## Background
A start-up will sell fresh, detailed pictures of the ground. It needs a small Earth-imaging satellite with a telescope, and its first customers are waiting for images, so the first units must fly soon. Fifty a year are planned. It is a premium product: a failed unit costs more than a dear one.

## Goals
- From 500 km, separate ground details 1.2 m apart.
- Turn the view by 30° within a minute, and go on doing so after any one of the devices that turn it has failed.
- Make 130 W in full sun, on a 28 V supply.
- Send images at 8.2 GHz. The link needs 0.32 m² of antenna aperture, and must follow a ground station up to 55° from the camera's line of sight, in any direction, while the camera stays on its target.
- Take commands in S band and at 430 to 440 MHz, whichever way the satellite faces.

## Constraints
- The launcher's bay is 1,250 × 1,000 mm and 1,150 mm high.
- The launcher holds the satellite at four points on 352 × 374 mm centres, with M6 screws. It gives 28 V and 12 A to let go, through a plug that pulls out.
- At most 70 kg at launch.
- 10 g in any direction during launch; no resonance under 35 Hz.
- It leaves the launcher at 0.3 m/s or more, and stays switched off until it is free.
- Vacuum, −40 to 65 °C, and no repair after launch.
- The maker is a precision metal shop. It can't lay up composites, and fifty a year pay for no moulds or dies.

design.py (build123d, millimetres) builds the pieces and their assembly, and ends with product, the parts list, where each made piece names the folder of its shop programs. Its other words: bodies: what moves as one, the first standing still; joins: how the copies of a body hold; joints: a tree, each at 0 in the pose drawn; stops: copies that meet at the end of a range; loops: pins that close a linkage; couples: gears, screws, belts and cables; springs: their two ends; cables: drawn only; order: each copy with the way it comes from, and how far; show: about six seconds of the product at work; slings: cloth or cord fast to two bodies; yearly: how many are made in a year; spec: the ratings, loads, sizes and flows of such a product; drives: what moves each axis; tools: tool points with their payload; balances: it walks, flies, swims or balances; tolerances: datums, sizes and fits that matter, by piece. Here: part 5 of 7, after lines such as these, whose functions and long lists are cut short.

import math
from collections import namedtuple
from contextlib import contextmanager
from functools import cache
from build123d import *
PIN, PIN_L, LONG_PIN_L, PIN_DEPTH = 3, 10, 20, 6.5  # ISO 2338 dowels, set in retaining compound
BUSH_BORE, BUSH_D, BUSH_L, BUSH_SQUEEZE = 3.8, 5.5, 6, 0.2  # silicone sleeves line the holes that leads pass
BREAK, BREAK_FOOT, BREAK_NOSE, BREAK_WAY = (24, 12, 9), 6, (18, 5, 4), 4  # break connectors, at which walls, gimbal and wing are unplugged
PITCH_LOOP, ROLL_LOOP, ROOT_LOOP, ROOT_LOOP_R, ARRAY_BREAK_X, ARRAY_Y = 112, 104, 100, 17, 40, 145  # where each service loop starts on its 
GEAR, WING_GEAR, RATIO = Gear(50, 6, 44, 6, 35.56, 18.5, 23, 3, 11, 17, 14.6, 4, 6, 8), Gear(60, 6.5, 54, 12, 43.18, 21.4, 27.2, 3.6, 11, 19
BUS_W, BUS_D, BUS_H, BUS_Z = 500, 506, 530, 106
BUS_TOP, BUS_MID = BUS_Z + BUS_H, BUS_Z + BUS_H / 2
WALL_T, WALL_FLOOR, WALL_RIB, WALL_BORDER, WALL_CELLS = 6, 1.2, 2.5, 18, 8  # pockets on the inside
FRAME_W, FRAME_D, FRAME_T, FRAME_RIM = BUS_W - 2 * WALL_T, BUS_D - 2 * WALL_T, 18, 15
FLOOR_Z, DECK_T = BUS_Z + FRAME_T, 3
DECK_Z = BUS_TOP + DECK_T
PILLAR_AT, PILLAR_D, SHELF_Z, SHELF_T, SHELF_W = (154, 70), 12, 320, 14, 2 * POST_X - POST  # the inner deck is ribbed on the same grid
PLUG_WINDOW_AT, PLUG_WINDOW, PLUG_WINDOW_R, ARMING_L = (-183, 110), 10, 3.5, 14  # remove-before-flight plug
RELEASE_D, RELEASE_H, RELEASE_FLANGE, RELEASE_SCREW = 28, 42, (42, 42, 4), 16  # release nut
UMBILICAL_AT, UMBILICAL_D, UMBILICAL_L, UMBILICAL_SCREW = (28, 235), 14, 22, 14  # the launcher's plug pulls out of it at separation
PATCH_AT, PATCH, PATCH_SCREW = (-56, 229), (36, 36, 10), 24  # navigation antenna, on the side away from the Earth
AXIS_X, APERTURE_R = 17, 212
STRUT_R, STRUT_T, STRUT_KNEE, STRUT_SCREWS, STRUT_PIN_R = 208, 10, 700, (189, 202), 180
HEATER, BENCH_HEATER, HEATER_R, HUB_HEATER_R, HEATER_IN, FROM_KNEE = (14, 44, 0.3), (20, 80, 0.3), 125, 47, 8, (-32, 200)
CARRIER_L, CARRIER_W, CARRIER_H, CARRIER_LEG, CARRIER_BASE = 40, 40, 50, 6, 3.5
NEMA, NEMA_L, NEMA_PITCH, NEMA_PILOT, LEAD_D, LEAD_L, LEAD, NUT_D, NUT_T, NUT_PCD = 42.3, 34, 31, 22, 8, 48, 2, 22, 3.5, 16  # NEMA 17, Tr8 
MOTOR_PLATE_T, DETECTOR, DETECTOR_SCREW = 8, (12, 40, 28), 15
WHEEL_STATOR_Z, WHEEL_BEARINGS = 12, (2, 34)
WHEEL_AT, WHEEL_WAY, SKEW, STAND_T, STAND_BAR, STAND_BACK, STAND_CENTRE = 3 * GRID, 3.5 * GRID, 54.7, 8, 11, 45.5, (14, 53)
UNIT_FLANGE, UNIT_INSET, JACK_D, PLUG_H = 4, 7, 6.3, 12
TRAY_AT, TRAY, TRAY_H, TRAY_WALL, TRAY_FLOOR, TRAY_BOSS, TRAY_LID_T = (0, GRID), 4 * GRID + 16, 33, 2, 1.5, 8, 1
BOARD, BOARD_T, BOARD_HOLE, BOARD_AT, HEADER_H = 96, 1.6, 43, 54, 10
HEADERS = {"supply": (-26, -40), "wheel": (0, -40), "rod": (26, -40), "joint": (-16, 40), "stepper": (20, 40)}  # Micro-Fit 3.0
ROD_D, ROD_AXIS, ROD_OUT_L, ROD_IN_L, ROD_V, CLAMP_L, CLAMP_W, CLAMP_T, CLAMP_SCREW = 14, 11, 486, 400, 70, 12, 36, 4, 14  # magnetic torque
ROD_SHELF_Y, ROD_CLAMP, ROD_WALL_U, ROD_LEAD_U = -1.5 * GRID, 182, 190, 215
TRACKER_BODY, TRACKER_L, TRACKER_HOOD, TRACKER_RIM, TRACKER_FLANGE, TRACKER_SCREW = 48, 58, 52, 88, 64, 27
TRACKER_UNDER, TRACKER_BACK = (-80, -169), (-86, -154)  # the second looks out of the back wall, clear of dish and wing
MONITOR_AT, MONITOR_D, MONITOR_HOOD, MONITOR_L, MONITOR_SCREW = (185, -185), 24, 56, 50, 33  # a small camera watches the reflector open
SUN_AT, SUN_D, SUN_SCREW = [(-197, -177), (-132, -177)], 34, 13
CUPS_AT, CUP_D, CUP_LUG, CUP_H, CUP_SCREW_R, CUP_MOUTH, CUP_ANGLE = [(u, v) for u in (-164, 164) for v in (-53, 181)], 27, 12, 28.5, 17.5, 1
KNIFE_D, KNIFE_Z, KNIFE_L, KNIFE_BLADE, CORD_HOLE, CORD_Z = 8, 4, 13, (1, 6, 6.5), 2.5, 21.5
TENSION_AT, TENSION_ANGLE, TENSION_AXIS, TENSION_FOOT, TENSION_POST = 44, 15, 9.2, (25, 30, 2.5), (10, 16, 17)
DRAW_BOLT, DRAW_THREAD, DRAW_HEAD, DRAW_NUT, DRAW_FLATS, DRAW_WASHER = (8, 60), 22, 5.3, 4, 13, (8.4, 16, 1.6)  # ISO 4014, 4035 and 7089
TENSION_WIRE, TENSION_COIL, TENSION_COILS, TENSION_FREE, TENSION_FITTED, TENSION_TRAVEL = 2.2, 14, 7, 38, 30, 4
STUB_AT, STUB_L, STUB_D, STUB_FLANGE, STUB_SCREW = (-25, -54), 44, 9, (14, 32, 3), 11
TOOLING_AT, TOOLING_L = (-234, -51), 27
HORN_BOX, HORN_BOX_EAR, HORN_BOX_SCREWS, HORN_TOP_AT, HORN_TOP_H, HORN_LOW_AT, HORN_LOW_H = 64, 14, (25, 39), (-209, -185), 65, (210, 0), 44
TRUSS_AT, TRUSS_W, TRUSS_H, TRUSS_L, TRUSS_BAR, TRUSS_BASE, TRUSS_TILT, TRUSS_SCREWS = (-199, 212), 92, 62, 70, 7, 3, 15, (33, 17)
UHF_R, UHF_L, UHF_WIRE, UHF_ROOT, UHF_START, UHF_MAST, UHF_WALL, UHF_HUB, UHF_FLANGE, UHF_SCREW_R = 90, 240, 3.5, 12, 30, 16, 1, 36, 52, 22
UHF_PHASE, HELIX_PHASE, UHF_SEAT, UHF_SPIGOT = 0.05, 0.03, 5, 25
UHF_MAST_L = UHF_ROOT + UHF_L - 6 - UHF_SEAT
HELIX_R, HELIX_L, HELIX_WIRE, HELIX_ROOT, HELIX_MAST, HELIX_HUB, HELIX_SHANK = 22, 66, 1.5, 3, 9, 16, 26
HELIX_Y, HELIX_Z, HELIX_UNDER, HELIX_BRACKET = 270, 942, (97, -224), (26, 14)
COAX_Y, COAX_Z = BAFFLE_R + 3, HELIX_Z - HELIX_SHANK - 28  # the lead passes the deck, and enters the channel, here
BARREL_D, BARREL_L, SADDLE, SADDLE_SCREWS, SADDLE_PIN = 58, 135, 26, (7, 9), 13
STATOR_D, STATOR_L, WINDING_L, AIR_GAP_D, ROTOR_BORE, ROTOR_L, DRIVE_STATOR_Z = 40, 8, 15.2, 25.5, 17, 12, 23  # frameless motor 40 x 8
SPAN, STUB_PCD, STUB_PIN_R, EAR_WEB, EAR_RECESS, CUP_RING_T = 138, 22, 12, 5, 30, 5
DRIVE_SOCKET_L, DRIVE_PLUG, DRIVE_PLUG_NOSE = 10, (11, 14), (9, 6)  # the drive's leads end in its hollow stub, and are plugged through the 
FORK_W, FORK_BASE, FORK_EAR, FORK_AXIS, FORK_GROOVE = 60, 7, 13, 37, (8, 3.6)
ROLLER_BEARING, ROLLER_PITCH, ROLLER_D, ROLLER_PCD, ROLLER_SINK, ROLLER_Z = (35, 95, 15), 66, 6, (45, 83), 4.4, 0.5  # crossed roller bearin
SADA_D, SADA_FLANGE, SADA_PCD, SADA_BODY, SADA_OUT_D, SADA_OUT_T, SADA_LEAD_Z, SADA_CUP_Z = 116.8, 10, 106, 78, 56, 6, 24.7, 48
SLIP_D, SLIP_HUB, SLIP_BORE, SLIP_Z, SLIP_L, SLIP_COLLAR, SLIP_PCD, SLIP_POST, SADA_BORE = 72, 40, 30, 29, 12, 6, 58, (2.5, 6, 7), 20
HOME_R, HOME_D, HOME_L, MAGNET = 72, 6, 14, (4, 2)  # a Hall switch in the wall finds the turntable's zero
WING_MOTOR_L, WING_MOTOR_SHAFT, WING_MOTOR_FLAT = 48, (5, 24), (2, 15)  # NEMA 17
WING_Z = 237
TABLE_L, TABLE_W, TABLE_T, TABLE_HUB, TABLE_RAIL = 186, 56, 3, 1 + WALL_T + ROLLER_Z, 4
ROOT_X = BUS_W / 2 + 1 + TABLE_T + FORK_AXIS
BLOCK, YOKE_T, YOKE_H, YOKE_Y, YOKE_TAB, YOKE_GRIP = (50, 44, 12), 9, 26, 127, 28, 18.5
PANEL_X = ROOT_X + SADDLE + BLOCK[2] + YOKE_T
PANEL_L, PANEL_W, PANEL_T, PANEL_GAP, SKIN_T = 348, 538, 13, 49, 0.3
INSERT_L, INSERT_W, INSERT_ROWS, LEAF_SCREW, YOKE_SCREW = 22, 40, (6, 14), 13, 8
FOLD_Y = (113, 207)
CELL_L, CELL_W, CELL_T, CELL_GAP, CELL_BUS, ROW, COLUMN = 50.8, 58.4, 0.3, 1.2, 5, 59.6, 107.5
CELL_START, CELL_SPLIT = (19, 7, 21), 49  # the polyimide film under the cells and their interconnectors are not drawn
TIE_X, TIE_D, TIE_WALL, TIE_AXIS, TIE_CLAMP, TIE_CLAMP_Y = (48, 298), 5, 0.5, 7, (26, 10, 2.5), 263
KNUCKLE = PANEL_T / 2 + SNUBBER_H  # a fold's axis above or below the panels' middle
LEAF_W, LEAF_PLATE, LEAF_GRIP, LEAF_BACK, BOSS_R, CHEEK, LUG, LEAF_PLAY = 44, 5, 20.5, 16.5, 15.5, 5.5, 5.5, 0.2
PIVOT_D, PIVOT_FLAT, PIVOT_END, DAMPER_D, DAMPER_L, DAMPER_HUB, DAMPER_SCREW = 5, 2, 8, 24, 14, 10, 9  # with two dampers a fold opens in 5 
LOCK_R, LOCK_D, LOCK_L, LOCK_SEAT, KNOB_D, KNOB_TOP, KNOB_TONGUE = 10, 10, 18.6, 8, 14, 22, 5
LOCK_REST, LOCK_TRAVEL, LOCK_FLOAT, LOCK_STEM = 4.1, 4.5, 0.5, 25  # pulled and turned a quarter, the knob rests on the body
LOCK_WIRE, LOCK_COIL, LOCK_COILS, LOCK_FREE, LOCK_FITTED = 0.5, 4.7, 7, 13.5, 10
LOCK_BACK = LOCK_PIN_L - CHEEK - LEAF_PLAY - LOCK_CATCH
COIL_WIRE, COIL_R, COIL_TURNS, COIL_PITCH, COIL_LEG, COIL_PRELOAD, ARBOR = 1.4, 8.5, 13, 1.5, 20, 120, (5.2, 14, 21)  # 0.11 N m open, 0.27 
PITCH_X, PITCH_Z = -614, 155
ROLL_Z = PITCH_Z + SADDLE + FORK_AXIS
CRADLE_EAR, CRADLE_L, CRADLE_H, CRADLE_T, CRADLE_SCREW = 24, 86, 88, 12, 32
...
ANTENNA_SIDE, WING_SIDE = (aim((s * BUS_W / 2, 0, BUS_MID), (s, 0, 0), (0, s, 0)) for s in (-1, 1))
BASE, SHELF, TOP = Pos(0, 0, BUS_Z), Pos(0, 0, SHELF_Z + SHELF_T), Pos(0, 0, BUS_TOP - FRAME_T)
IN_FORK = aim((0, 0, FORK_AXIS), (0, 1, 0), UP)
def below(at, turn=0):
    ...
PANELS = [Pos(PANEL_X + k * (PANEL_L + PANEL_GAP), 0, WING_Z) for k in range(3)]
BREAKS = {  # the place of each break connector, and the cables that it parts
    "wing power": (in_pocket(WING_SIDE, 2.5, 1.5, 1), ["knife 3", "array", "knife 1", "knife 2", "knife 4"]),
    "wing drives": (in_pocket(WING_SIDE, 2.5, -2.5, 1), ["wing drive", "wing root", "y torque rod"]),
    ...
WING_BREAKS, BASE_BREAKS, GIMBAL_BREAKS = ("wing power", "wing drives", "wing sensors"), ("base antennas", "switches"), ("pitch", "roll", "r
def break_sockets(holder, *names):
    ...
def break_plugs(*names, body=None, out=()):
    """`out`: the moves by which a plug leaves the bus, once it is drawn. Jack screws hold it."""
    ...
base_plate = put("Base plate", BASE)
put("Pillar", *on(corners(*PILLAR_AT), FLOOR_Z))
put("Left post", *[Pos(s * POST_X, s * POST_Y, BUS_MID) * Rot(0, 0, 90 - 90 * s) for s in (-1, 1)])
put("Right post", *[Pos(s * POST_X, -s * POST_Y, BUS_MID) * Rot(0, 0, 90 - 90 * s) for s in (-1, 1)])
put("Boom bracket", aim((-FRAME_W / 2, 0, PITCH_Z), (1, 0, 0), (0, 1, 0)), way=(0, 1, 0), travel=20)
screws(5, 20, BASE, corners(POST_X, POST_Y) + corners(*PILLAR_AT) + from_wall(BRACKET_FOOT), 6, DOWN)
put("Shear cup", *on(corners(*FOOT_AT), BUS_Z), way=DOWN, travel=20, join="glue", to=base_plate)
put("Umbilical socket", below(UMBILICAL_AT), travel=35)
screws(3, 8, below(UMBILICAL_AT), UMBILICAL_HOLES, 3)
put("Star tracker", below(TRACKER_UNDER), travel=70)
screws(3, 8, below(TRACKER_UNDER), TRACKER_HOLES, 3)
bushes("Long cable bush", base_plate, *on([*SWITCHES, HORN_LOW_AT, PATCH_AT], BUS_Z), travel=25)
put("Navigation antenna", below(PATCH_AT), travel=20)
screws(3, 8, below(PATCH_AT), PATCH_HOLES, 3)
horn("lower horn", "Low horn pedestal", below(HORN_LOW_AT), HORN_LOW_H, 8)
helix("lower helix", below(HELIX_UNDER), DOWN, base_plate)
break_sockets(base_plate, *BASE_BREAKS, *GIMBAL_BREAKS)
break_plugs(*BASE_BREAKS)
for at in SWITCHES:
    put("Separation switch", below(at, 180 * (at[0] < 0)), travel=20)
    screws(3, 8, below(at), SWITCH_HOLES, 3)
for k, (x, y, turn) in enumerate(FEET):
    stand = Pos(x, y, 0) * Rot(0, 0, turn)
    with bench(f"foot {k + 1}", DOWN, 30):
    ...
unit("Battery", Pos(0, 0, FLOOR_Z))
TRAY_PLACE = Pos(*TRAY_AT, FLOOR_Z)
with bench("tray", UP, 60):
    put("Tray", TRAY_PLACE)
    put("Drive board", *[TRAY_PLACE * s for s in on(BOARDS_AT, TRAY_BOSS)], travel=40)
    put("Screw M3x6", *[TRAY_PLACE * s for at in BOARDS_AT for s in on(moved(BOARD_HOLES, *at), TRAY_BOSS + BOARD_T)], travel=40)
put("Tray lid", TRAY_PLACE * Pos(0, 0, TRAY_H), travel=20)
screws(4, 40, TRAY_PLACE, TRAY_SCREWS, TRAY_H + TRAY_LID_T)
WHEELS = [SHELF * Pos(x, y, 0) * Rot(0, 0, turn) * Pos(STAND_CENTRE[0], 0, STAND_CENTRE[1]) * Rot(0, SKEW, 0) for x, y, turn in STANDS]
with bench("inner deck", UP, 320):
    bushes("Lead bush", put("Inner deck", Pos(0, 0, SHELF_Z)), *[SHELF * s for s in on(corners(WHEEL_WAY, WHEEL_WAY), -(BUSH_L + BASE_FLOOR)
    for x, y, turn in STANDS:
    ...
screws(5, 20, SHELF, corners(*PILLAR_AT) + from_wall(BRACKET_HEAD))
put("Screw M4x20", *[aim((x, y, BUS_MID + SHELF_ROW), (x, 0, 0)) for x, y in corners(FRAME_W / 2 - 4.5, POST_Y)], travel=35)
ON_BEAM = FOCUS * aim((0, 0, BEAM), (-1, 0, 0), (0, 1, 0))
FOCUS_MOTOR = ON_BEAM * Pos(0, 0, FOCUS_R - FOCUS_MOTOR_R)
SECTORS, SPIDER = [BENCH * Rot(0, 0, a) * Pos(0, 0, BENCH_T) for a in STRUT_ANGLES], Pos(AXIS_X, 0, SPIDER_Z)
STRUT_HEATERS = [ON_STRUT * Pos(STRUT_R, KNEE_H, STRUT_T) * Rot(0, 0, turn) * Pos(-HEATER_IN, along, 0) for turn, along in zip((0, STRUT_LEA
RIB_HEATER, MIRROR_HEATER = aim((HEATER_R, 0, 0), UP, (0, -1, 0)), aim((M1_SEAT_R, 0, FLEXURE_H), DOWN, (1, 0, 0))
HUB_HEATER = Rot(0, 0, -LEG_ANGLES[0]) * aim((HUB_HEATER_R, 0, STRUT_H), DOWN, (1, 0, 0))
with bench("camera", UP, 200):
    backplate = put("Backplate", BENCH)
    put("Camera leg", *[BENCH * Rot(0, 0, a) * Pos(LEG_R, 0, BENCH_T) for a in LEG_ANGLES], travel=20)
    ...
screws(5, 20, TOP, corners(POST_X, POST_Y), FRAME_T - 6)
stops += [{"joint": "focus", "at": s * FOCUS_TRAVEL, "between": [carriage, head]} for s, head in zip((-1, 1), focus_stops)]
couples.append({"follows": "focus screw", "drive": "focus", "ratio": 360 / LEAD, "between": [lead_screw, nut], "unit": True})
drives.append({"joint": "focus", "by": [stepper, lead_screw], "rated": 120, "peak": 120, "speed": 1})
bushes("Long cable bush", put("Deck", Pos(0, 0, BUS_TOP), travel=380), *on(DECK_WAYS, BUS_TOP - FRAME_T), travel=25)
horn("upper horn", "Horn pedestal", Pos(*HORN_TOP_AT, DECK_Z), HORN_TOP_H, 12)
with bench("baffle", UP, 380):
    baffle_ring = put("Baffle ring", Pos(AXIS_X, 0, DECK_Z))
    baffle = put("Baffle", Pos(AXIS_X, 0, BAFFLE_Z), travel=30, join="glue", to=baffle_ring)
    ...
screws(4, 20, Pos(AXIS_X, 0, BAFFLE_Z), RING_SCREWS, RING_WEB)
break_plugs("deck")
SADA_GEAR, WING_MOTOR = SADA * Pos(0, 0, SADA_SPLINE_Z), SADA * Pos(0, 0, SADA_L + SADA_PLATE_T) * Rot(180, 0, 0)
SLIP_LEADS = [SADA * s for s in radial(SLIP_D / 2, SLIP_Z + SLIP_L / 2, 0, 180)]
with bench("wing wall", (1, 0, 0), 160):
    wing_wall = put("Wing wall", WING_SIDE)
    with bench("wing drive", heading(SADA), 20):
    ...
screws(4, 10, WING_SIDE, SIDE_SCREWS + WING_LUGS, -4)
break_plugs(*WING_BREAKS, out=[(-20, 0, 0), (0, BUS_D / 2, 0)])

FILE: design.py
STAY, PULLER = Pos(-BUS_W / 2, 0, STAY_Z) * Rot(0, 0, 180), aim((PITCH_X + LATCH_R, 0, STAY_Z), DOWN, (1, 0, 0))

with bench("antenna wall", (-1, 0, 0), 20):
    antenna_wall = put("Antenna wall", ANTENNA_SIDE)
    bushes("Cable bush", antenna_wall, *[ANTENNA_SIDE * s for s in on([MONITOR_AT, LATCH_LEAD], -BUSH_L)])
    put("Monitor camera", ANTENNA_SIDE * Pos(*MONITOR_AT, 0), travel=20)
    screws(3, 8, ANTENNA_SIDE * Pos(*MONITOR_AT, 0), MONITOR_HOLES, 3)
    put("Lock stay", STAY, way=(1, 0, 0), travel=20)
    screws(5, 16, ANTENNA_SIDE, STAY_HOLES, -WALL_T, DOWN)
    puller = [copy("Pin puller case", PULLER), copy("Pin puller pin", PULLER, "launch pin")]
    step(puller, DOWN, 20)
    screws(3, 10, PULLER, PULLER_HOLES, 3)
    break_sockets(antenna_wall, "launch lock", "monitor")
screws(4, 10, ANTENNA_SIDE, SIDE_SCREWS + SIDE_LUGS, -4)
for name, s in (("launch lock", 1), ("monitor", -1)):
    break_plugs(name, out=[(20, 0, 0), (0, s * BUS_D / 2, 0)])
joint("launch lock", "slide", "bus", "launch pin", PULLER, DOWN, range=[0, LATCH_STROKE])
stops += [{"joint": "launch lock", "at": at, "between": puller[::-1]} for at in (0, LATCH_STROKE)]
drives.append({"joint": "launch lock", "by": puller, "rated": 110, "peak": 110, "speed": 80})
TRUSS, STUB = FRONT * Pos(*TRUSS_AT, 0), FRONT * Pos(*STUB_AT, 0)
UHF = TRUSS * TRUSS_FACE
UHF_TIP = UHF * Pos(0, 0, UHF_ROOT + UHF_L)
with bench("front wall", (0, -1, 0), 20):
    front_wall = put("Front wall", FRONT)
    put("Arming socket", FRONT * Pos(*PLUG_WINDOW_AT, 0), travel=20, join="glue", to=front_wall)
    bushes("Cable bush", front_wall, FRONT * Pos(*STUB_AT, -WALL_T))
    bushes("Long lead bush", front_wall, TRUSS * Pos(0, 0, -WALL_T))
    with bench("stub", heading(STUB), 20):
        put("Stub antenna", STUB, travel=20, join="glue", to=put("Stub insulator", STUB, travel=20, join="glue", to=put("Stub flange", STUB)))
    put("Tooling post", FRONT * Pos(*TOOLING_AT, 0), travel=20)
    screws(3, 8, FRONT, moved(STUB_HOLES, *STUB_AT) + moved(STUB_HOLES, *TOOLING_AT), STUB_FLANGE[2])
    break_sockets(front_wall, "front wall")
    break_plugs("front wall")  # as the wall is offered up
screws(4, 10, FRONT, FACE_SCREWS, -4)
bushes("Cable bush", put("Truss", TRUSS, travel=20), UHF * Pos(0, 0, -BUSH_L))
put("Screw M3x8", *[TRUSS * s for s in on(corners(*TRUSS_SCREWS), TRUSS_BASE)], travel=95)
with bench("UHF helix", heading(UHF), 20):
    root = put("UHF root", UHF)
    mast = put("UHF mast", UHF * Pos(0, 0, UHF_SEAT), travel=35, join="solder", to=root)
    collar = put("UHF collar", UHF, travel=UHF_MAST_L + 10, join="glue", to=mast)
    tip = put("UHF tip", UHF_TIP, travel=20, join="glue", to=[mast, *arms("UHF", UHF * Pos(0, 0, UHF_ROOT) * Rot(0, 0, UHF_START), collar, "glue")])
    put("UHF cap", UHF_TIP, travel=20, join="glue", to=tip)
screws(3, 8, UHF, UHF_HOLES, 3)

# Boom and gimbal
BOOM = ANTENNA_SIDE * Pos(*BOOM_AT, 0)
BOOM_END = BOOM * Pos(0, 0, BOOM_L + 2 * BOOM_FLANGE_T)
PITCH = aim((PITCH_X, 0, PITCH_Z), (0, 1, 0), UP)
ROLL_FORK = Pos(PITCH_X, 0, PITCH_Z + SADDLE) * Rot(0, 0, 90)
ROLL = ROLL_FORK * IN_FORK
bushes("Harness bush", antenna_wall, BOOM * Pos(0, 0, -WALL_T))
flange = put("Boom flange", BOOM, travel=20)
screws(5, 25, BOOM, BOOM_HOLES, BOOM_FLANGE_T)
boom = put("Boom", BOOM * Pos(0, 0, BOOM_FLANGE_T), travel=45, join="glue", to=flange)
with bench("cradle", (-1, 0, 0), 45):
    cradle = put("Cradle plate", BOOM_END)
    bushes("Harness bush", cradle, BOOM_END)
    dowels(BOOM_END, CRADLE_PINS, CRADLE_T, cradle)
    put("Cradle ear", *[aim((PITCH_X, s * (SPAN / 2 + CRADLE_EAR), PITCH_Z), (0, s, 0), (1, 0, 0)) for s in (-1, 1)], way=(-1, 0, 0), travel=20)
    screws(4, 16, BOOM_END, CRADLE_HOLES, 4, DOWN)
    put("Boom flange", BOOM_END * Rot(180, 0, 0), travel=20, join="glue", to=boom)
    screws(5, 20, BOOM_END, BOOM_HOLES, -BOOM_FLANGE_T, DOWN)
    park = screws(4, 8, BOOM_END, [(0, PARK_Z)], CRADLE_T)
barrel = joint_drive("gimbal pitch", PITCH, "bus", "gimbal link", UP, 2, range=[-130, 0])
with link("gimbal link"):
    shear_pins(ROLL_FORK, FORK_PINS, 0, barrel)
    fork = put("Fork", ROLL_FORK, travel=20)
    screws(4, 10, ROLL_FORK, FORK_HOLES, FORK_BASE - 4)
stops.append({"joint": "gimbal pitch", "at": 0, "between": [fork, park]})
barrel = joint_drive("gimbal roll", ROLL, "gimbal link", "reflector", heading(Rot(60, 0, 0)), 2, range=[-65, 65])  # 25 degrees on, the pedestal meets the fork

# Reflector
HUB = Pos(PITCH_X, 0, HINGE_Z) * Rot(0, 0, RIB_PHASE)
ACTUATOR = HUB * Pos(0, 0, HUB_PLATE - HUB_FLOOR) * Rot(180, 0, 0)
SPOOL = HUB * Pos(0, 0, NOSE_Z)
LID = Pos(PITCH_X, 0, DRUM_TOP)
MOUTH, LAUNCHER = LID * Pos(0, 0, FEED_H), LID * Pos(0, 0, PROBE_Z) * Rot(0, 0, PROBE_ANGLE)
FEED_PLUG = LAUNCHER * aim((LAUNCHER_R, 0, -LAUNCHER_W / 2), DOWN)
with link("reflector"):
    shear_pins(Pos(PITCH_X, 0, ROLL_Z), FORK_PINS, SADDLE, barrel)
    pedestal = put("Pedestal", Pos(PITCH_X, 0, ROLL_Z + SADDLE), travel=20)
    put("Screw M4x16", *on(moved(FORK_HOLES, PITCH_X, 0), ROLL_Z + SADDLE + PEDESTAL_FLOOR), travel=110)
    dowels(Pos(PITCH_X, 0, ARM_Z), ARM_PINS, 0, pedestal, sunk=PIN_L - ARM_T + 0.2)
    put("Lock arm", Pos(PITCH_X, 0, ARM_Z), travel=20)
    with bench("umbrella", UP, 30):
        hub = put("Hub", HUB)
        bushes("Lead bush", hub, HUB * Pos(*FEEDER_AT, HUB_FLOOR + HUB_BOSS_H - BUSH_L), way=DOWN)
        levers = {}
        with bench("spool and levers", UP, 60):
            spool = put("Spool", SPOOL, body="spool")
            for k in range(RIBS):
                name, spoke = f"rib {k + 1}", HUB * Rot(0, 0, 360 * k / RIBS)
                hinge, nose = spoke * Pos(HINGE_R, 0, 0) * Rot(0, -RIB_SLOPE, 0), spoke * Pos(NOSE_R, 0, NOSE_Z)
                with bench(name, heading(spoke, 1, 0, 0), 30), link(name):
                    levers[name] = put("Rib lever", hinge), hinge
                    put("Rib pin", hinge * aim((0, -RIB_PIN[1] / 2, 0), (0, 1, 0)), travel=30, join="glue", to=levers[name][0])
                joint(name, "hinge", "reflector", name, hinge, (0, -1, 0), range=[0, RIB_FOLD])
                loops.append({"between": ["spool", name], "at": point(nose), "axis": heading(spoke, 0, -1, 0), "type": "slot", "along": heading(spoke, 1, 0, 0)})
        with bench("hub cap", UP, 50):
            cap = put("Hub cap", HUB)
            actuator = [copy("Rib actuator case", ACTUATOR), copy("Rib actuator rod", SPOOL * Pos(0, 0, 1), "spool")]
            step(actuator, UP, 30)
            screws(3, 6, HUB, NEMA_HOLES, -HUB_FLOOR, DOWN)
            bushes("Lead bush", cap, HUB * Pos(*FEEDER_AT, -HUB_FLOOR))
            put("Lid post", *[HUB * s for s in on(LID_POSTS, HUB_PLATE - HUB_FLOOR)], travel=20)
            screws(3, 8, HUB, LID_POSTS, -HUB_FLOOR, DOWN)
        put("Screw M5x12", SPOOL * aim((0, 0, -2), DOWN), travel=70, body="spool")
        screws(3, 10, HUB, HUB_SCREWS, -RIB_PIN[0] / 2 - 0.02 - HUB_LEDGE, DOWN)
        ribs = [put("Rib", hinge * Pos(RIB_START, 0, 0), way=(1, 0, 0), travel=25, body=name, join="glue", to=lever) for name, (lever, hinge) in levers.items()]
        for rib, (name, (_, hinge)) in zip(ribs, levers.items()):
            put("Rib cap", hinge * aim((RIB_START + RIB_TIP[0], 0, RIB_TIP[1]), (cos(RIB_BEND), 0, sin(RIB_BEND))), travel=15, body=name, join="glue", to=rib)
        for k in range(RIBS):
            gore = put("Gore", HUB * Rot(0, 0, 360 * (k + 0.5) / RIBS), travel=20, body=f"rib {k + 1}", join="glue", to=[ribs[k], ribs[(k + 1) % RIBS]])
            slings.append([gore, f"rib {k + 1}", f"rib {(k + 1) % RIBS + 1}"])
    put("Screw M4x12", *[HUB * s for s in on(PEDESTAL_HOLES, HUB_FLOOR)], travel=75)
    with bench("drum", UP, 130):
        drum = put("Drum", Pos(PITCH_X, 0, DRUM_Z) * Rot(0, 0, SEAM_ANGLE / 2))
        put("Drum strap", Pos(PITCH_X, 0, STRAP_Z) * Rot(0, 0, -STRAP_ANGLE / 2), way=(-1, 0, 0), travel=15, join="glue", to=drum)
    joins.append([drum, cap, "glue"])
    with bench("feed", UP, 20):
        bushes("Lead bush", put("Drum lid", LID), LID * Pos(*LAUNCHER_AT, -BUSH_L))
        feed = put("Feed", LID, travel=20)
        screws(3, 8, LID, FEED_HOLES, -DRUM_LID_T, DOWN)
        core = put("Guide core", MOUTH, travel=FEED_H, join="glue", to=feed)
        launcher = put("Feed launcher", LAUNCHER, way=(1, 0, 0), travel=25, join="glue", to=feed)  # with silver-filled epoxy, on bare metal
        put("Coax plug", FEED_PLUG, travel=4.5, join="press", to=launcher)
        stalk = put("Stalk", MOUTH * Pos(0, 0, -STALK_ROOT), travel=45, join="glue", to=core)
        head = put("Stalk head", MOUTH * Pos(0, 0, STALK_L), travel=40, join="glue", to=stalk)
        dish = put("Subreflector", MOUTH * Pos(0, 0, STALK_L + STALK_HEAD), travel=20, join="glue", to=[stalk, head])
        put("Subreflector cover", MOUTH * Pos(0, 0, STALK_L + STALK_HEAD + SUB_H - SUB_COVER_T), travel=20, join="glue", to=dish)
    screws(3, 8, LID * Rot(0, 0, RIB_PHASE), LID_POSTS)
break_plugs(*GIMBAL_BREAKS, out=[(0, 0, 60), (20, 0, 0), (0, BUS_D / 2, 0)])
joint("umbrella", "slide", "reflector", "spool", SPOOL, DOWN, range=[0, SPOOL_STROKE])
stops += [{"joint": "umbrella", "at": 0, "between": [spool, cap]}, {"joint": "umbrella", "at": SPOOL_STROKE, "between": [spool, hub]}]
drives.append({"joint": "umbrella", "by": actuator, "rated": 220, "peak": 220, "speed": 6})

# Wing root
TABLE = aim((ROOT_X - FORK_AXIS, 0, WING_Z), (1, 0, 0), DOWN)
ROOT = TABLE * IN_FORK
with link("wing fork"):
    with bench("turntable", heading(TABLE), 20):
        table = put("Turntable", TABLE)
        put("Home magnet", TABLE * Pos(0, HOME_R, -TABLE_T), way=DOWN, travel=10, join="glue", to=table)
        bushes("Long lead bush", table, TABLE * Pos(0, 0, -TABLE_T - TABLE_HUB - 3), way=DOWN)
    screws(4, 12, TABLE, ROLLER_HOLES[0], -4.5)
    shear_pins(TABLE, FORK_PINS, 0, table)
    put("Fork", TABLE, travel=20)
    screws(4, 10, TABLE, FORK_HOLES, FORK_BASE - 4)
joint("wing drive", "hinge", "bus", "wing fork", TABLE)
joint("wing drive rotor", "hinge", "bus", "wing drive rotor", WING_MOTOR)
couples.append({"follows": "wing drive rotor", "drive": "wing drive", "ratio": -RATIO, "between": [wing_wave, wing_cup], "unit": True})
drives.append({"joint": "wing drive", "by": wing_motor, "rated": 19, "peak": 27, "speed": 2})  # half the holding torque, or one phase's, x 100 x 70 %
barrel = joint_drive("wing root", ROOT, "wing fork", "inner panel", (1, 0, 0), 10, range=[0, 90], after={"wing drive": 180})
PANEL_NAMES, FOLD_NAMES = ("inner", "middle", "outer"), ("inner fold", "outer fold")
with link("inner panel"):
    shear_pins(TABLE, SADDLE_PINS, FORK_AXIS + SADDLE, barrel, "Long shear pin")
    put("Saddle block", TABLE * Pos(0, 0, FORK_AXIS + SADDLE), travel=20)
    put("Yoke", PANELS[0], way=(1, 0, 0), travel=20)
    screws(4, 25, TABLE, SADDLE_HOLES, PANEL_X - ROOT_X + FORK_AXIS - 4.5)


# Panels and folds; the outer fold's hinges are the inner fold's, upside down
def hinges(k):
    middle = PANELS[k] * Pos(PANEL_L + PANEL_GAP / 2, 0, 0) * Rot(180 * k, 0, 0)
    return [middle * Pos(0, s * FOLD_Y[k], KNUCKLE) for s in (-1, 1)]


def leaf_on(piece, hinge, way):
    name = put(piece, hinge, way=(-way, 0, 0), travel=30)
    put("Leaf plate", hinge * Pos(way * PANEL_GAP / 2, 0, -KNUCKLE - PANEL_T / 2 - LEAF_PLATE) * Rot(0, 0, 90 - 90 * way), way=DOWN, travel=15)
    screws(3, 20, hinge, grip_holes(way * PANEL_GAP / 2, way, 0, LEAF_SCREW), PANEL_T / 2 + 2 - KNUCKLE)
    return name


def tensioner(name, place, skin):
    axis = place * aim((0, 0, TENSION_AXIS), (1, 0, 0), (0, 1, 0))
    with bench(name, heading(place), 20):
        block = put("Tensioner block", place, join="glue", to=skin)
        bolt = put("Draw bolt", axis * Pos(0, 0, -TENSION_POST[0]) * Rot(180, 0, 0), travel=70, body=name)
        spring = put("Tensioner spring", axis)
        put("Draw washer", axis * Pos(0, 0, TENSION_FITTED), travel=30, body=name)
        for k in range(2):  # locked against each other
            put("Draw nut", axis * Pos(0, 0, TENSION_FITTED + DRAW_WASHER[2] + k * DRAW_NUT), travel=30, body=name)
    joint(name, "slide", "inner panel", name, axis, DOWN, range=[0, TENSION_TRAVEL])
    stops.append({"joint": name, "at": 0, "between": [bolt, block]})
    springs.append({"copy": spring, "from": ["inner panel", point(axis)], "to": [name, point(axis, z=TENSION_FITTED)]})


fixed_leaves = []
for k, place in enumerate(PANELS):
    title, face = PANEL_NAMES[k].capitalize(), place * Pos(0, 0, PANEL_T / 2)
    with bench(PANEL_NAMES[k] + " panel", (1, 0, 0), 50), link(PANEL_NAMES[k] + " panel"):
        back = put(title + " skin", place * Pos(0, 0, -PANEL_T / 2))
        core = put(title + " core", place, travel=20, join="glue", to=back)
        inserts = [put("Root insert" if across == YOKE_SCREW else "Hinge insert", place * Pos(edge, y, 0) * Rot(0, 0, 90 - 90 * way), travel=20, join="glue", to=back)
                   for edge, way, y, across in panel_fittings(k)]
        inserts += put("Post insert", *[place * s for s in on(posts(k), SKIN_T - PANEL_T / 2)], travel=20, join="glue", to=back)
        front = put(title + " skin", face * Pos(0, 0, -SKIN_T), travel=20, join="glue", to=[core, *inserts])
        put("Solar cell", *[face * Pos(x, y, 0) * Rot(0, 0, turn) for x, y, turn in cells(k)], travel=20, join="glue", to=front)
        if snubbers(k):
            put("Snubber", *[face * s for s in on(snubbers(k))], travel=20, join="glue", to=front)
        if k == 1:
            put("Back snubber", *[place * s for s in on(snubbers(k), -PANEL_T / 2, DOWN)], travel=20, join="glue", to=back)
        for x in TIE_X * (k == 2):
            clamps = put("Tie clamp", *[face * Pos(x, s * TIE_CLAMP_Y, 0) for s in (-1, 0, 1)], travel=20, join="glue", to=front)
            put("Tie rod", face * aim((x, 0, TIE_AXIS), (0, 1, 0)), travel=PANEL_W + 20, join="glue", to=clamps)
            for s, clamp in zip((-1, 1), clamps[::2]):
                put("Cord ferrule", face * aim((x, s * TIE_CLAMP_Y, TIE_AXIS), (0, s, 0)), travel=20, join="glue", to=clamp)
        if k == 0:
            under = place * Pos(0, 0, -PANEL_T / 2) * Rot(180, 0, 0)
            seats = put("Hold-down seat", *[under * Pos(x, -y, 0) for x, y in SEATS_AT], travel=20, join="glue", to=back)
            for n, (x, y) in enumerate(SEATS_AT):
                tensioner(f"tensioner {n + 1}", under * Pos(x, y, 0) * Rot(0, 0, math.copysign(90 + TENSION_ANGLE, y)) * Pos(TENSION_AT, 0, 0), back)
            break_sockets(back, "array")
            for x, s in ((x, s) for x in TIE_X for s in (-1, 1)):
                clamp = put("Tie clamp", under * Pos(x, s * TIE_CLAMP_Y, 0), travel=20, join="glue", to=back)
                put("Cord ferrule", under * aim((x, s * TIE_CLAMP_Y, TIE_AXIS), (0, s, 0)), travel=20, join="glue", to=clamp)
        moving_leaves = [leaf_on("Moving leaf", hinge, 1) for hinge in hinges(k - 1)] if k else []
        fixed_leaves.append([leaf_on("Fixed leaf", hinge, -1) for hinge in hinges(k)] if k < 2 else [])
    if k == 0:
        put("Yoke plate", *[place * Pos(0, s * YOKE_Y, -PANEL_T / 2 - LEAF_PLATE) for s in (-1, 1)], way=DOWN, travel=15, body="inner panel")
        screws(3, 20, place, [p for s in (-1, 1) for p in grip_holes(0, 1, s * YOKE_Y, YOKE_SCREW)], PANEL_T / 2 + 2, body="inner panel")
        break_plugs("array", body="inner panel")
        continue
    fold, inboard, outboard = FOLD_NAMES[k - 1], PANEL_NAMES[k - 1] + " panel", PANEL_NAMES[k] + " panel"
    locks = {}
    for n, (hinge, fixed, moving) in enumerate(zip(hinges(k - 1), fixed_leaves[k - 1], moving_leaves)):
        pivot, damper = (hinge * aim((0, s * LEAF_W / 2, 0), (0, -1, 0), (1, 0, 0)) for s in (1, -1))
        lock, name = hinge * aim((0, LEAF_W / 2, LOCK_R), (0, 1, 0), (1, 0, 0)), f"{fold} lock {n + 1}"
        with link(inboard):
            coil = hinge * Rot(90, 0, 0)
            spring = copy("Hinge spring", coil)
            step([spring, copy("Spring arbor", coil * Pos(0, 0, -ARBOR[2] / 2))], heading(coil, 0, 1, 0), 30)
            put("Hinge pin", pivot, way=DOWN, travel=60, body=outboard)
            put("Set screw M3x6", hinge * Pos(0, -LUG_Y, PIVOT_FLAT + 6), travel=25, body=outboard)
            step([copy("Damper case", damper), copy("Damper rotor", damper, outboard)], heading(damper), 20)
            screws(3, 16, damper, DAMPER_HOLES, DAMPER_L - 3)
            with bench(name, heading(lock), 20):
                case = put("Lock body", lock, join="glue", to=fixed)
                plunger_spring = put("Lock spring", lock * Pos(0, 0, LOCK_BACK), way=DOWN, travel=25)
                pin = put("Lock pin", lock, way=DOWN, travel=15, body=name)
                put("Lock knob", lock, travel=15, body=name.replace("lock", "knob"))
                put(f"Screw M3x{LOCK_STEM}", lock * Pos(0, 0, KNOB_TOP), travel=35, body=name)  # set with thread lock, so that the knob floats when the pin is home
        tips = [point(coil, s * COIL_LEG, -COIL_R, s * COIL_TURNS * COIL_PITCH / 2) for s in (-1, 1)]
        springs += [{"copy": spring, "from": [inboard, tips[0]], "to": [outboard, tips[1]]},
                    {"copy": plunger_spring, "from": [inboard, point(lock, z=LOCK_BACK + LOCK_FITTED)], "to": [name, point(lock, z=LOCK_BACK)]}]
        joint(name, "slide", inboard, name, lock, range=[0, LOCK_TRAVEL])
        joint(name.replace("lock", "knob"), "hinge", name, name.replace("lock", "knob"), lock, after={name: LOCK_TRAVEL})
        stops += [{"joint": name, "at": at, "between": [pin, piece]} for at, piece in ((0, moving), (LOCK_TRAVEL, case))]
        locks[name] = LOCK_TRAVEL
    joint(fold, "hinge", inboard, outboard, hinge, (0, -1, 0), range=[0, 180], after={**locks, **({"wing drive": 180} if k == 2 else {"outer fold": 180, **{name.replace("inner", "outer"): at for name, at in locks.items()}})},
          holds_by=[pin, moving])  # the springs bring it to its stop, and the locks wedge it there
    stops.append({"joint": fold, "at": 0, "between": [moving, fixed]})
stops += [{"joint": "inner fold", "at": 180, "between": ["Snubber-1", "Snubber-4"]}, {"joint": "outer fold", "at": 180, "between": ["Back snubber-1", "Outer skin-1"]},
          {"joint": "wing root", "at": 90, "between": [seats[0], cups[0]]}]

# The back wall shuts the bus; it is plugged in as it is offered up
with bench("back wall", (0, 1, 0), 80):
    break_sockets(put("Back wall", BACK), "back wall")
    torque_rod("z torque rod", "Inner torque rod", ROD_IN_L, *[BACK * aim((ROD_WALL_U, v, -WALL_T), DOWN, (0, 1, 0)) for v in IN_CLAMPS])
    put("Star tracker", BACK * Pos(*TRACKER_BACK, 0), travel=70)
    screws(3, 8, BACK * Pos(*TRACKER_BACK, 0), TRACKER_HOLES, 3)
    break_plugs("back wall")
screws(4, 10, BACK, FACE_SCREWS + BACK_LUGS, -4)

# ---------------------------------------------------------------- harness
# Rails   Array, 8 strings of 18 cells, 43 V 3.2 A: ribbons over both folds, a pair over the root, two slip rings, "array" to the power unit.
#         Bus 28 V: the battery, through its fuse, to the power unit. The arming socket holds the power unit's main switch open.
#         Three separation switches, on three feet, each hold an inhibit of their own open: two in series in the plus line, and one in the return. There is no stop button.
#         Launcher 28 V 12 A: through the umbilical socket it fires the four release nuts (3 A each) together, and charges the battery before.
#         Each load has a current-limited 28 V output of the power unit; each drive board has a 10 A fuse and makes its own 12 V, 5 V and 3.3 V.
#         The steppers' bridges are limited to 1.94 A, which only the wing drive needs, on the ground; the controller sets less for the rest.
#         A brushless motor takes 2.7 A, and 7.6 A at its peak, one at a time on a board; the plugs' ways bear 8.5 A, and a phase's slip ring 10 A.
# Drives  Board 1: wheel 1, gimbal pitch with its resolver, focus stepper with its encoder, x torque rod.
#         Board 2: wheel 2, gimbal roll with its resolver, rib actuator with its encoder, y torque rod.
#         Board 3: wheel 3, wing root with its resolver (through fourteen slip rings), wing stepper with its encoder, z torque rod.
#         Board 4: wheel 4; its other outputs are spare. Hall sensors share each motor's cable, CAN each board's supply cable; the two end plugs terminate it.
#         Thermal knives (28 V 0.5 A) and the launch lock's pin puller (28 V 1 A) hang on the power unit's armed outputs. There are no brakes or fans.
#         Heaters, 28 V, 60 W in all: a loom for each third of the telescope passes backplate, primary, strut and hub. Each heater has an output, and its thermistor an input.
# Sensors Star trackers, Sun sensors, gyro, detector, monitor camera and the wing's home switch take supply and data from the computer, each by one cable.
# Radio   X-band: reflector feed and two horns. S-band and UHF: three helices, the stub and the large helix. Navigation: a patch, to the computer.
# Walls, deck, base plate, gimbal and wing are wired on the bench, and end in break connectors; a lead passes its bush with its contacts crimped on, and they then click in.
# The slip ring's rotor comes with flying leads, which are drawn through the shaft as the wing drive is built, and end in the root drive's and the array's plugs.
# Lacing, the boards' mating plugs and the horns' probes are not drawn

POWER, SIGNAL, PAIR, THIN = (4, "red plastic"), (3, "white plastic"), (2.4, "red plastic"), (1.6, "white plastic")
COAX, FEEDER, RIBBON, HEAT_STRAP = (2.2, "black plastic"), (0.5, "copper"), (1, "#c98a2b plastic"), (8, "dark grey plastic")
BEND = 3.5  # diameters
LOOP_R, LOOP_RISE, LOOP_EXIT, LANE = 24, 6, (8, 38), 4  # the service loops on the gimbal's axes lie side by side, and open and close like a clock spring
RIBBON_Y, RIBBON_TWIST, STRAP_REACH, LOOM_ASIDE, LOOM_LIFT = 53, 40, 68, 60, 1


def lead(place, *spots, body="bus"):
    """Corners of a cable from its terminal outward."""
    return [(body, Vector(*point(place, *spot))) for spot in spots]


def straight(place, start, end, x=0, y=0, body="bus"):
    return lead(place, (x, y, start), (x, y, end), body=body)


def coil(place, radius, start, rise, quarters, first, second):
    """A service loop about z, clockwise from -y. Its ends are tied to two bodies; half a turn between them is free."""
    spots = []
    for k in range(quarters + 1):
        angle, climb = -90 - 90 * k, rise / (2 * math.pi * radius) * (0 < k < quarters)
        if k != quarters - 2:
            spots.append((first if k < quarters - 2 else second, Vector(*point(place, radius * cos(angle), radius * sin(angle), start + rise * k / 4)),
                          Vector(*heading(place, sin(angle), -cos(angle), climb))))
    return spots

def backward(spots):
    return [(body, at, *[-v for v in way]) for body, at, *way in spots[::-1]]


def cable(kind, spots):
    """Through corners (body, point), which are rounded, and points of a loop (body, point, direction)."""
    bends = [b for a, b, c in zip(spots, spots[1:], spots[2:]) if len(b) > 2 or not a[0] == b[0] == c[0] or (b[1] - a[1]).get_angle(c[1] - b[1]) > 2]
    spots = [spots[0], *bends, spots[-1]]
    through = [(*spots[0], spots[1][1] - spots[0][1])]
    for (_, before, *_), (body, corner, *way), (_, after, *_) in zip(spots, spots[1:], spots[2:]):
        arrive, leave = way * 2 or ((corner - before).normalized(), (after - corner).normalized())
        leg = BEND * kind[0] * math.tan(math.radians(arrive.get_angle(leave)) / 2)
        through += [(body, corner - arrive * leg, arrive), (body, corner + leave * leg, leave)] if leg > 0.1 else [(body, corner, leave)]
    through.append((*spots[-1], spots[-1][1] - spots[-2][1]))
    return {"d": kind[0], "finish": kind[1], "through": [[body, [round(v, 2) for v in at], [round(v, 4) for v in way.normalized()]] for body, at, way in through]}


def plug(unit, k, aside=0):
    return straight(outlets[unit][k], 0, 3, aside)


def umbilical(k):
    return straight(below(UMBILICAL_AT), -UMBILICAL_L, -UMBILICAL_L - 3, *ring(4.2, 5, 90)[k])


def header(board, name):
    return straight(TRAY_PLACE * Pos(*BOARDS_AT[board], 0), TRAY_BOSS + BOARD_T + HEADER_H, TRAY_H + 4, *HEADERS[name])


def motor_lead(place, moving, fixed):
    """From the windings to the socket in the hollow stub, in which the lead twists."""
    top = DRIVE_STATOR_Z + (STATOR_L + WINDING_L) / 2 + 1.5
    return lead(place, (16, 0, top), (0, 0, top), body=moving) + lead(place * STUB_FACE, (0, 0, -DRIVE_SOCKET_L), body=fixed)


def drive_plug(place, body):
    return lead(place * STUB_FACE, (0, 0, DRIVE_PLUG[1]), body=body)


def at_break(name, side, k=0, body="bus"):
    """A way of a break connector, at the back of its socket (side -1) or of its plug."""
    place, ways = BREAKS[name]
    return lead(place, *[((k - max(len(ways) - 1, 0) / 2) * BREAK_WAY, side * (BREAK[1] + beyond), BREAK_Z) for beyond in (0, 3)], body=body)


def through_boom(lane, start, height):
    """From beside the far ear, at y = `start`: under that ear, up behind the pitch drive and through the boom."""
    x, low, (z, y) = 46 + LANE * lane, -56, corners(-3.5, 3.5)[lane]
    return lead(PITCH_AXIS, (x, start, height), (x, start, low), (x, y, low), (x, y, z), (BRACKET_D + 10 - FRAME_W / 2 - PITCH_X, y, z))


def over_pitch(lane, start):
    """From under the roll axis, at x = `start`: along the fork, over the far ear and once round the pitch axis, so that the loop winds up as the gimbal leaves its park stop."""
    drop, radius, side, end = LOOP_R + LANE * lane, LOOP_R + LANE * (2 - lane), FORK_W / 2 + 12, PITCH_LOOP + LOOP_RISE
    height = ROLL_Z - PITCH_Z - drop
    return (lead(PITCH_AXIS, (start, side, height), (-drop, side, height), (-drop, PITCH_LOOP, height), (radius, PITCH_LOOP, height), body="gimbal link")
            + coil(PITCH * Rot(180, 0, 0), radius, -PITCH_LOOP, -LOOP_RISE, 4, "gimbal link", "bus") + lead(PITCH_AXIS, (radius, end, -LOOP_EXIT[0])) + through_boom(3 - lane, end, -LOOP_EXIT[1]))


def feeder_way(lane):
    return FEEDER_AT[0], FEEDER_AT[1] + LANE * (1.5 - lane)


def over_roll(lane):
    """Down through cap, spool and hub, past the pedestal, over the fork's ear and one and a quarter times round the roll axis."""
    radius, height = LOOP_R + LANE * lane, 74 - LANE * lane
    return (lead(HUB, (*feeder_way(lane), ROLL_Z + height - HINGE_Z), body="reflector") + lead(Pos(PITCH_X, 0, ROLL_Z), (-ROLL_LOOP, -radius, height), body="reflector")
            + coil(ROLL, radius, ROLL_LOOP, LOOP_RISE, 5, "reflector", "gimbal link") + over_pitch(lane, -ROLL_LOOP - 1.25 * LOOP_RISE))


def into_slip_rings(side, *start):
    """Along the fork's groove, down the turntable's bore and out of the shaft to a post of the slip ring's rotor."""
    x, depth = side * 1.7, ROLLER_Z - TABLE_T - TABLE_HUB - SADA_LEAD_Z
    return lead(TABLE, *start, (x, -2.8, GROOVE_Z), (x, 0, depth), (side * (SLIP_HUB / 2 - 0.5 - SLIP_POST[0]), 0, depth), body="wing fork")


def round_edge():
    """From the first cell round the panel's root edge, to the socket on its back."""
    top, low, edge, turn = PANEL_T / 2 + CELL_T + PAIR[0] / 2, -PANEL_T / 2 - BREAK_Z, -YOKE_T, ARRAY_BREAK_X + 2 * BREAK[1]
    return (lead(PANELS[0], (CELL_START[0] + 20, ARRAY_Y, top), (edge, ARRAY_Y, top), (edge, ARRAY_Y, low), (turn, ARRAY_Y, low), (turn, ROOT_LOOP, low), body="inner panel")
            + backward(at_break("array", -1, body="inner panel")))


def over_root():
    """From the plug on the panel's back under the yoke, and once round the root axis."""
    return (at_break("array", 1, body="inner panel") + coil(ROOT * Rot(180, 0, 0), ROOT_LOOP_R, -ROOT_LOOP, -2 * LOOP_RISE, 4, "inner panel", "wing fork")
            + into_slip_rings(1, (ROOT_LOOP_R, ROOT_LOOP + 2 * LOOP_RISE, GROOVE_Z), (1.7, TABLE_L / 2 - 1, GROOVE_Z)))


def on_heater(place, end, size=HEATER, aside=0, beyond=3):
    """A lead as it lies on a heater, and leaves by one end."""
    return lead(place, *[(aside, end * (size[1] / 2 + reach), LOOM_LIFT) for reach in (-4, beyond)])


def heater_trunk(sector):
    """Down the strut under its wrap, and over the backplate's edge."""
    x = STRUT_R - HEATER_IN + 3
    return on_heater(sector * STRUT_HEATERS[0], -1, aside=3) + lead(sector, (x, -STRUT_T / 2 - LOOM_LIFT, 3), (x, -LOOM_ASIDE, 3), (x, -LOOM_ASIDE, -3))


def heater_loom(sector):
    """On from the strut's lower heater: up to its upper one and the hub's, and in to the backplate's and the primary's."""
    (low, high), rib, mirror, hub = (sector * place for place in STRUT_HEATERS), sector * RIB_HEATER, sector * MIRROR_HEATER, sector * HUB_HEATER
    face = STRUT_T / 2 + LOOM_LIFT
    return [on_heater(low, 1) + lead(sector, (STRUT_R - HEATER_IN, -face, KNEE_H - HEATER_IN * tan(STRUT_LEAN / 2))) + backward(on_heater(high, -1)),
            on_heater(high, 1, beyond=83) + backward(on_heater(hub, -1, beyond=13)),
            on_heater(low, -1, aside=-3) + lead(sector, (STRUT_R - HEATER_IN - 3, -face, LOOM_LIFT)) + backward(on_heater(rib, 1, BENCH_HEATER, face)),
            on_heater(rib, -1, BENCH_HEATER, beyond=10) + backward(on_heater(mirror, 1, beyond=13))]


def wheel_lead(place):
    """Out of the base, between the stands and down through the deck."""
    start = lead(place, (*WHEEL_LEAD_AT, WHEEL_STATOR_Z - (WINDING_L - STATOR_L) / 2))
    (_, at), way = start[0], -Vector(*heading(place))
    corner = at + way * (WHEEL_WAY - abs(at.X)) / abs(way.X)
    return start + lead(WORLD, corner, (corner.X, corner.Y, SHELF_Z - 3))


def over_fold(k):
    """From cell to cell across the gap, twisting along the fold's axis."""
    gap, top, axis = PANELS[k] * Pos(PANEL_L + PANEL_GAP / 2, 0, 0), PANEL_T / 2 + CELL_T + RIBBON[0] / 2, KNUCKLE * (1 - 2 * k)
    ends = PANEL_GAP / 2 + PANEL_L - max(x for x, _, _ in cells(k)), PANEL_GAP / 2 + min(x for x, _, _ in cells(k + 1))
    return [spot for s, end, name in zip((-1, 1), ends, PANEL_NAMES[k:])
            for spot in lead(gap, (s * (end - 20), RIBBON_Y + s * RIBBON_TWIST / 2, top), (s * 14, RIBBON_Y + s * RIBBON_TWIST / 2, top), (0, RIBBON_Y + s * RIBBON_TWIST / 2, axis), body=name + " panel")[::-s]]


PITCH_AXIS, INSIDE, UNDER_FLOOR = Pos(PITCH_X, 0, PITCH_Z), -WALL_T - 2, -FRAME_T - DECK_T - 1
ROD_END, GROOVE_Z, ROOT_TURN, ROLL_TURN = ROD_IN_L / 2, 2, SPAN / 2 + FORK_EAR + 13, -SPAN / 2 - FORK_EAR - 12
MAST_FOOT, WELL = Pos(AXIS_X, 0, HELIX_Z - HELIX_SHANK), -1  # a helix's cable ends in the well of its tip
DETECTOR_SIDE = ON_BEAM * Pos(DETECTOR[1] / 2, 0, (CARRIER_L + DETECTOR[0]) / 2)
HARNESS = {
    "array": (SIGNAL, plug("Power unit", 10), straight(SLIP_LEADS[1], 0, 10)),
    "battery": (POWER, plug("Power unit", 5), plug("Battery", 0)),
    "umbilical": (SIGNAL, plug("Power unit", 12), umbilical(0)),
    **{f"release nut {k + 1}": (SIGNAL, umbilical(way), straight(Pos(x, y, FLOOR_Z), RELEASE_H, RELEASE_H + 3)) for k, ((x, y, _), way) in enumerate(zip(FEET, (1, 2, 4, 3)))},
    **{f"separation switch {k + 1}": (SIGNAL, plug("Power unit", way), straight(below(at), 0, UNDER_FLOOR)) for k, (at, way) in enumerate(zip(SWITCHES, (2, 18, 19)))},
    **{f"heaters {k + 1}": (THIN, plug("Power unit", way), heater_trunk(sector)) for k, (sector, way) in enumerate(zip(SECTORS, (1, 21, 20)))},
    "arming socket": (SIGNAL, plug("Power unit", 0), straight(FRONT, -ARMING_L, -ARMING_L - 3, *PLUG_WINDOW_AT)),
    "computer": (SIGNAL, plug("Power unit", 17), plug("Computer", 1)),
    "transmitter": (SIGNAL, plug("Power unit", 13), plug("X-band transmitter", 0)),
    "transceiver": (SIGNAL, plug("Power unit", 15), plug("Transceiver", 0)),
    "launch lock": (SIGNAL, plug("Power unit", 4), lead(PULLER, (0, -PULLER_D / 2, PULLER_LEAD), (0, -PULLER_D - 2, PULLER_LEAD), (STAY_L - STAY_FOOT, LATCH_LEAD[0], PULLER_LEAD)) + lead(ANTENNA_SIDE, (*LATCH_LEAD, INSIDE))),
    **{f"knife {k + 1}": (SIGNAL, plug("Power unit", way), lead(WING_SIDE * Pos(*at, 0), (0, 0, KNIFE_Z), (0, 0, -17), (0, -14, -17))) for k, (at, way) in enumerate(zip(CUPS_AT, (3, 6, 7, 11)))},
    "image data": (SIGNAL, plug("Computer", 9), plug("X-band transmitter", 1)),
    "commands": (SIGNAL, plug("Computer", 6), plug("Transceiver", 1)),
    "gyro": (SIGNAL, plug("Computer", 4), plug("Fibre gyro", 0)),
    "lower tracker": (SIGNAL, plug("Computer", 0), straight(below(TRACKER_UNDER), -TRACKER_L, -TRACKER_L - 3)),
    "back tracker": (SIGNAL, plug("Computer", 10), straight(BACK, -TRACKER_L, -TRACKER_L - 3, *TRACKER_BACK)),
    "monitor camera": (SIGNAL, plug("Computer", 5), straight(ANTENNA_SIDE, 0, INSIDE, *MONITOR_AT)),
    "home switch": (THIN, plug("Computer", 7), straight(WING_SIDE, -HOME_L, -HOME_L - 3, *HOME_AT)),
    "detector": (SIGNAL, plug("Computer", 8), lead(DETECTOR_SIDE, (0, -8, 0), (14, -8, 0), (14, -22, 0), body="detector")),
    **{f"sun sensor {k + 1}": (SIGNAL, plug("Computer", 2 + k), straight(WING_SIDE, 0, INSIDE, *at)) for k, at in enumerate(SUN_AT)},
    **{f"board {k + 1}": (POWER, plug("Power unit", way), header(k, "supply")) for k, way in enumerate((8, 16, 9, 14))},
    **{f"wheel {k + 1}": (SIGNAL, header(k, "wheel"), wheel_lead(place)) for k, place in enumerate(WHEELS)},
    "x torque rod": (SIGNAL, header(0, "rod"), straight(SHELF * aim((0, ROD_SHELF_Y, ROD_AXIS), (-1, 0, 0)), ROD_END, ROD_END + 3)),
    "y torque rod": (SIGNAL, header(1, "rod"), straight(WING_SIDE, ROD_AXIS - ROD_D / 2, INSIDE, ROD_LEAD_U, ROD_V)),
    "z torque rod": (SIGNAL, header(2, "rod"), straight(BACK * aim((ROD_WALL_U, 0, -WALL_T - ROD_AXIS), (0, -1, 0)), ROD_END, ROD_END + 3)),
    "focus": (SIGNAL, header(0, "stepper"), lead(FOCUS_MOTOR, (0, -NEMA / 2, 8 - NEMA_L), (0, -NEMA / 2 - 3, 8 - NEMA_L))),
    "wing drive": (SIGNAL, header(2, "stepper"), straight(WING_MOTOR, -WING_MOTOR_L, -WING_MOTOR_L - 3, 0, -12)),
    "wing root": (SIGNAL, header(2, "joint"), straight(SLIP_LEADS[0], 0, 10)),
    "gimbal pitch": (SIGNAL, header(0, "joint"), drive_plug(PITCH, "bus") + lead(PITCH_AXIS, (0, PITCH_LOOP - 6, 0)) + through_boom(0, PITCH_LOOP - 6, 0)),
    "gimbal roll": (SIGNAL, header(1, "joint"), drive_plug(ROLL, "gimbal link")
                    + lead(Pos(PITCH_X, 0, ROLL_Z), (ROLL_TURN, 0, 0), (ROLL_TURN, 0, -LOOP_R), body="gimbal link") + over_pitch(0, ROLL_TURN)),
    "rib actuator": (SIGNAL, header(1, "stepper"), lead(HUB, (0, NEMA / 2, 62), (*feeder_way(2), 62), body="reflector") + over_roll(2)),
    "feed": (COAX, plug("X-band transmitter", 4), lead(FEED_PLUG, (0, 0, PLUG_H), body="reflector") + lead(LID, (*LAUNCHER_AT, -15), body="reflector")
             + lead(HUB, (*feeder_way(1), DRUM_TOP - 15 - HINGE_Z), body="reflector") + over_roll(1)),
    "upper horn": (COAX, plug("X-band transmitter", 2), straight(Pos(*HORN_TOP_AT, DECK_Z), HORN_TOP_H + 2, -DECK_T - FRAME_T - 3)),
    "lower horn": (COAX, plug("X-band transmitter", 3), straight(below(HORN_LOW_AT), HORN_LOW_H + 2, UNDER_FLOOR)),
    "navigation": (COAX, plug("Computer", 11), straight(below(PATCH_AT), 0, UNDER_FLOOR)),
    "lower helix": (COAX, plug("Transceiver", 2), straight(outlets["lower helix"], WELL, -HELIX_ROOT - HELIX_L - HELIX_SHANK - 3)),
    "stub": (COAX, plug("Transceiver", 3), straight(FRONT, 1, INSIDE, *STUB_AT)),
    "UHF helix": (COAX, plug("Transceiver", 4), lead(UHF_TIP, (0, 0, WELL)) + lead(UHF, (0, 0, -20)) + lead(TRUSS, (0, 0, 20), (0, 0, INSIDE))),
    **{f"baffle helix {k + 1}": (COAX, plug("Transceiver", 5 + k), lead(outlets[f"baffle helix {k + 1}"], (0, 0, WELL))
                                 + lead(MAST_FOOT, (0, s * HELIX_Y, -12), (0, s * COAX_Y, -30), (0, s * COAX_Y, BUS_TOP - FRAME_T - 3 - MAST_FOOT.position.Z))) for k, s in enumerate((-1, 1))},
}
for connector, (_, parted) in BREAKS.items():
    for k, name in enumerate(parted):
        (kind, start, end), side = HARNESS[name], -1 if connector in GIMBAL_BREAKS else 1  # the gimbal's cables carry the plugs, which pass through the boom
        HARNESS[name], HARNESS[name + " tail"] = (kind, start, at_break(connector, side, k)), (kind, at_break(connector, -side, k), end)
ROUTES = {  # corners of each cable inside the bus
    "array": [(13, -175.5, 437), (13, 168, 437), (13, 168, 459.2), (238.3, 168, 459.2)],
    "battery": [(-13, -190.5, 408), (-13, -140, 408), (96, -140, 408), (96, -140, 302), (56, -140, 302)],
    "umbilical": [(-39, -160.5, 400), (-83, -160.5, 400), (-83, -160.5, 285), (50, -160.5, 285), (50, 230.8, 285), (28, 230.8, 285)],
    "release nut 1": [(24, 233.7, 186), (-176, 233.7, 186), (-176, -187, 186)],
    "release nut 2": [(25.5, 238.4, 178), (-34, 238.4, 178), (-34, 187, 178), (-176, 187, 178)],
    "release nut 3": [(32, 233.7, 182), (176, 233.7, 182), (176, -187, 182)],
    "release nut 4": [(30.5, 238.4, 178), (176, 238.4, 178), (176, 187, 178)],
    "separation switch 1": [(13, -205.5, 408), (13, -240, 408), (13, -240, 134.5), (124, -240, 134.5), (124, -85, 134.5), (192, -85, 134.5)],
    "separation switch 2": [(13, -145.5, 418), (-90, -145.5, 418), (-90, -145.5, 310), (-90, -80, 310), (-90, -80, 134.5), (196, -80, 134.5)],
    "separation switch 3": [(39, -145.5, 404), (39, -44, 404), (200, -44, 404), (200, -44, 134.5)],
    "heaters 1": [(-13, -205.5, 528), (220, -205.5, 528), (220, -60, 528)],
    "heaters 2": [(-13, -130.5, 398), (-32.5, -130.5, 398), (-32.5, 205.8, 398)],
    "heaters 3": [(-39, -130.5, 527), (-136.5, -130.5, 527), (-136.5, -145.8, 527)],
    "arming socket": [(-39, -205.5, 401.8), (-39, -241.3, 401.8)],
    "computer": [(-13, -145.5, 401), (-13, -15, 401)],
    "transmitter": [(-13, -160.5, 406), (-62, -160.5, 406), (-62, 188.5, 406), (-39, 188.5, 406)],
    "transceiver": [(39, -160.5, 410), (66, -160.5, 410), (66, -160.5, 382), (66, -22.5, 382), (127, -22.5, 382)],
    "launch lock": [(-39, -190.5, 445), (-238.3, -190.5, 445), (-238.3, 170, 445), (-238.3, 170, 278.8)],
    "knife 1": [(39, -205.5, 463.2), (99, -205.5, 463.2), (99, 168, 463.2), (238.3, 168, 463.2)],
    "knife 2": [(13, -190.5, 500), (238.3, -190.5, 500), (238.3, 173, 500), (238.3, 173, 467.2)],
    "knife 3": [(39, -190.5, 455.2), (90, -190.5, 455.2), (90, 168, 455.2), (238.3, 168, 455.2)],
    "knife 4": [(39, -175.5, 496), (238.3, -175.5, 496), (238.3, 169, 496), (238.3, 169, 471.2)],
    "image data": [(-13, 15, 390), (-13, 188.5, 390)],
    "commands": [(13, 0, 391), (37, 0, 391), (37, -22.5, 391), (153, -22.5, 391)],
    "gyro": [(-39, 0, 394), (-39, 28, 394), (-39, 28, 417), (-140, 28, 417)],
    "lower tracker": [(-39, -15, 390), (-102, -15, 390), (-102, -15, 264), (-102, -169, 264), (-80, -169, 264)],
    "back tracker": [(13, 15, 394), (13, 241.3, 394), (-112, 241.3, 394), (-112, 241.3, 280.8)],
    "monitor camera": [(-13, 0, 394), (-238.3, 0, 394), (-238.3, -182, 394), (-238.3, -182, 278.8)],
    "home switch": [(39, 0, 409), (218, 0, 409), (218, 193, 409), (238.3, 193, 409), (238.3, 193, 159.8)],
    "detector": [(-39, 15, 390), (3.4, 15, 390), (3.4, 91.5, 390)],
    "sun sensor 1": [(13, -15, 408), (13, 42, 408), (180, 42, 408), (180, 42, 151.8), (180, 168, 151.8), (238.3, 168, 151.8)],
    "sun sensor 2": [(39, -15, 391), (202, -15, 391), (202, -15, 307), (202, 181, 307), (202, 181, 155.8), (238.3, 181, 155.8)],
    "board 1": [(-39, -175.5, 404), (-80, -175.5, 404), (-80, -143, 404), (-80, -143, 176), (-80, -38, 176)],
    "board 2": [(-39, -145.5, 414), (-80, -145.5, 414), (-80, 9, 414), (-80, 9, 192), (-80, 70, 192)],
    "board 3": [(-13, -175.5, 410), (-68, -175.5, 410), (-68, 36, 410), (-68, 36, 183), (28, 36, 183), (28, -38, 183)],
    "board 4": [(13, -160.5, 413), (-16, -160.5, 413), (-16, 70, 413), (28, 70, 413)],
    "wheel 1": [(-54, -38, 170), (-54, -196, 170), (-196, -196, 170)],
    "wheel 2": [(-54, 70, 170), (-54, 196, 170), (-196, 196, 170)],
    "wheel 3": [(54, -38, 173), (54, -91, 173), (54, -91, 308), (196, -91, 308), (196, -196, 308)],
    "wheel 4": [(54, 70, 308), (54, 196, 308), (196, 196, 308)],
    "x torque rod": [(-28, -38, 173), (-28, 15, 173), (-184, 15, 173), (-184, 15, 345), (-227, 15, 345), (-227, -84, 345)],
    "y torque rod": [(-28, 70, 176), (-28, 176, 176), (238.3, 176, 176), (238.3, 176, 221.2)],
    "z torque rod": [(80, -38, 182), (-114, -38, 182), (-114, 241.3, 182), (-114, 241.3, 276.8)],
    "focus": [(-34, 42, 177), (-71.5, 42, 177), (-71.5, 153.3, 177)],
    "wing drive": [(74, 42, 177), (74, 168, 177), (238.3, 168, 177), (238.3, 168, 213.2)],
    "wing root": [(38, 42, 178), (38, 172, 178), (238.3, 172, 178), (238.3, 172, 217.2)],
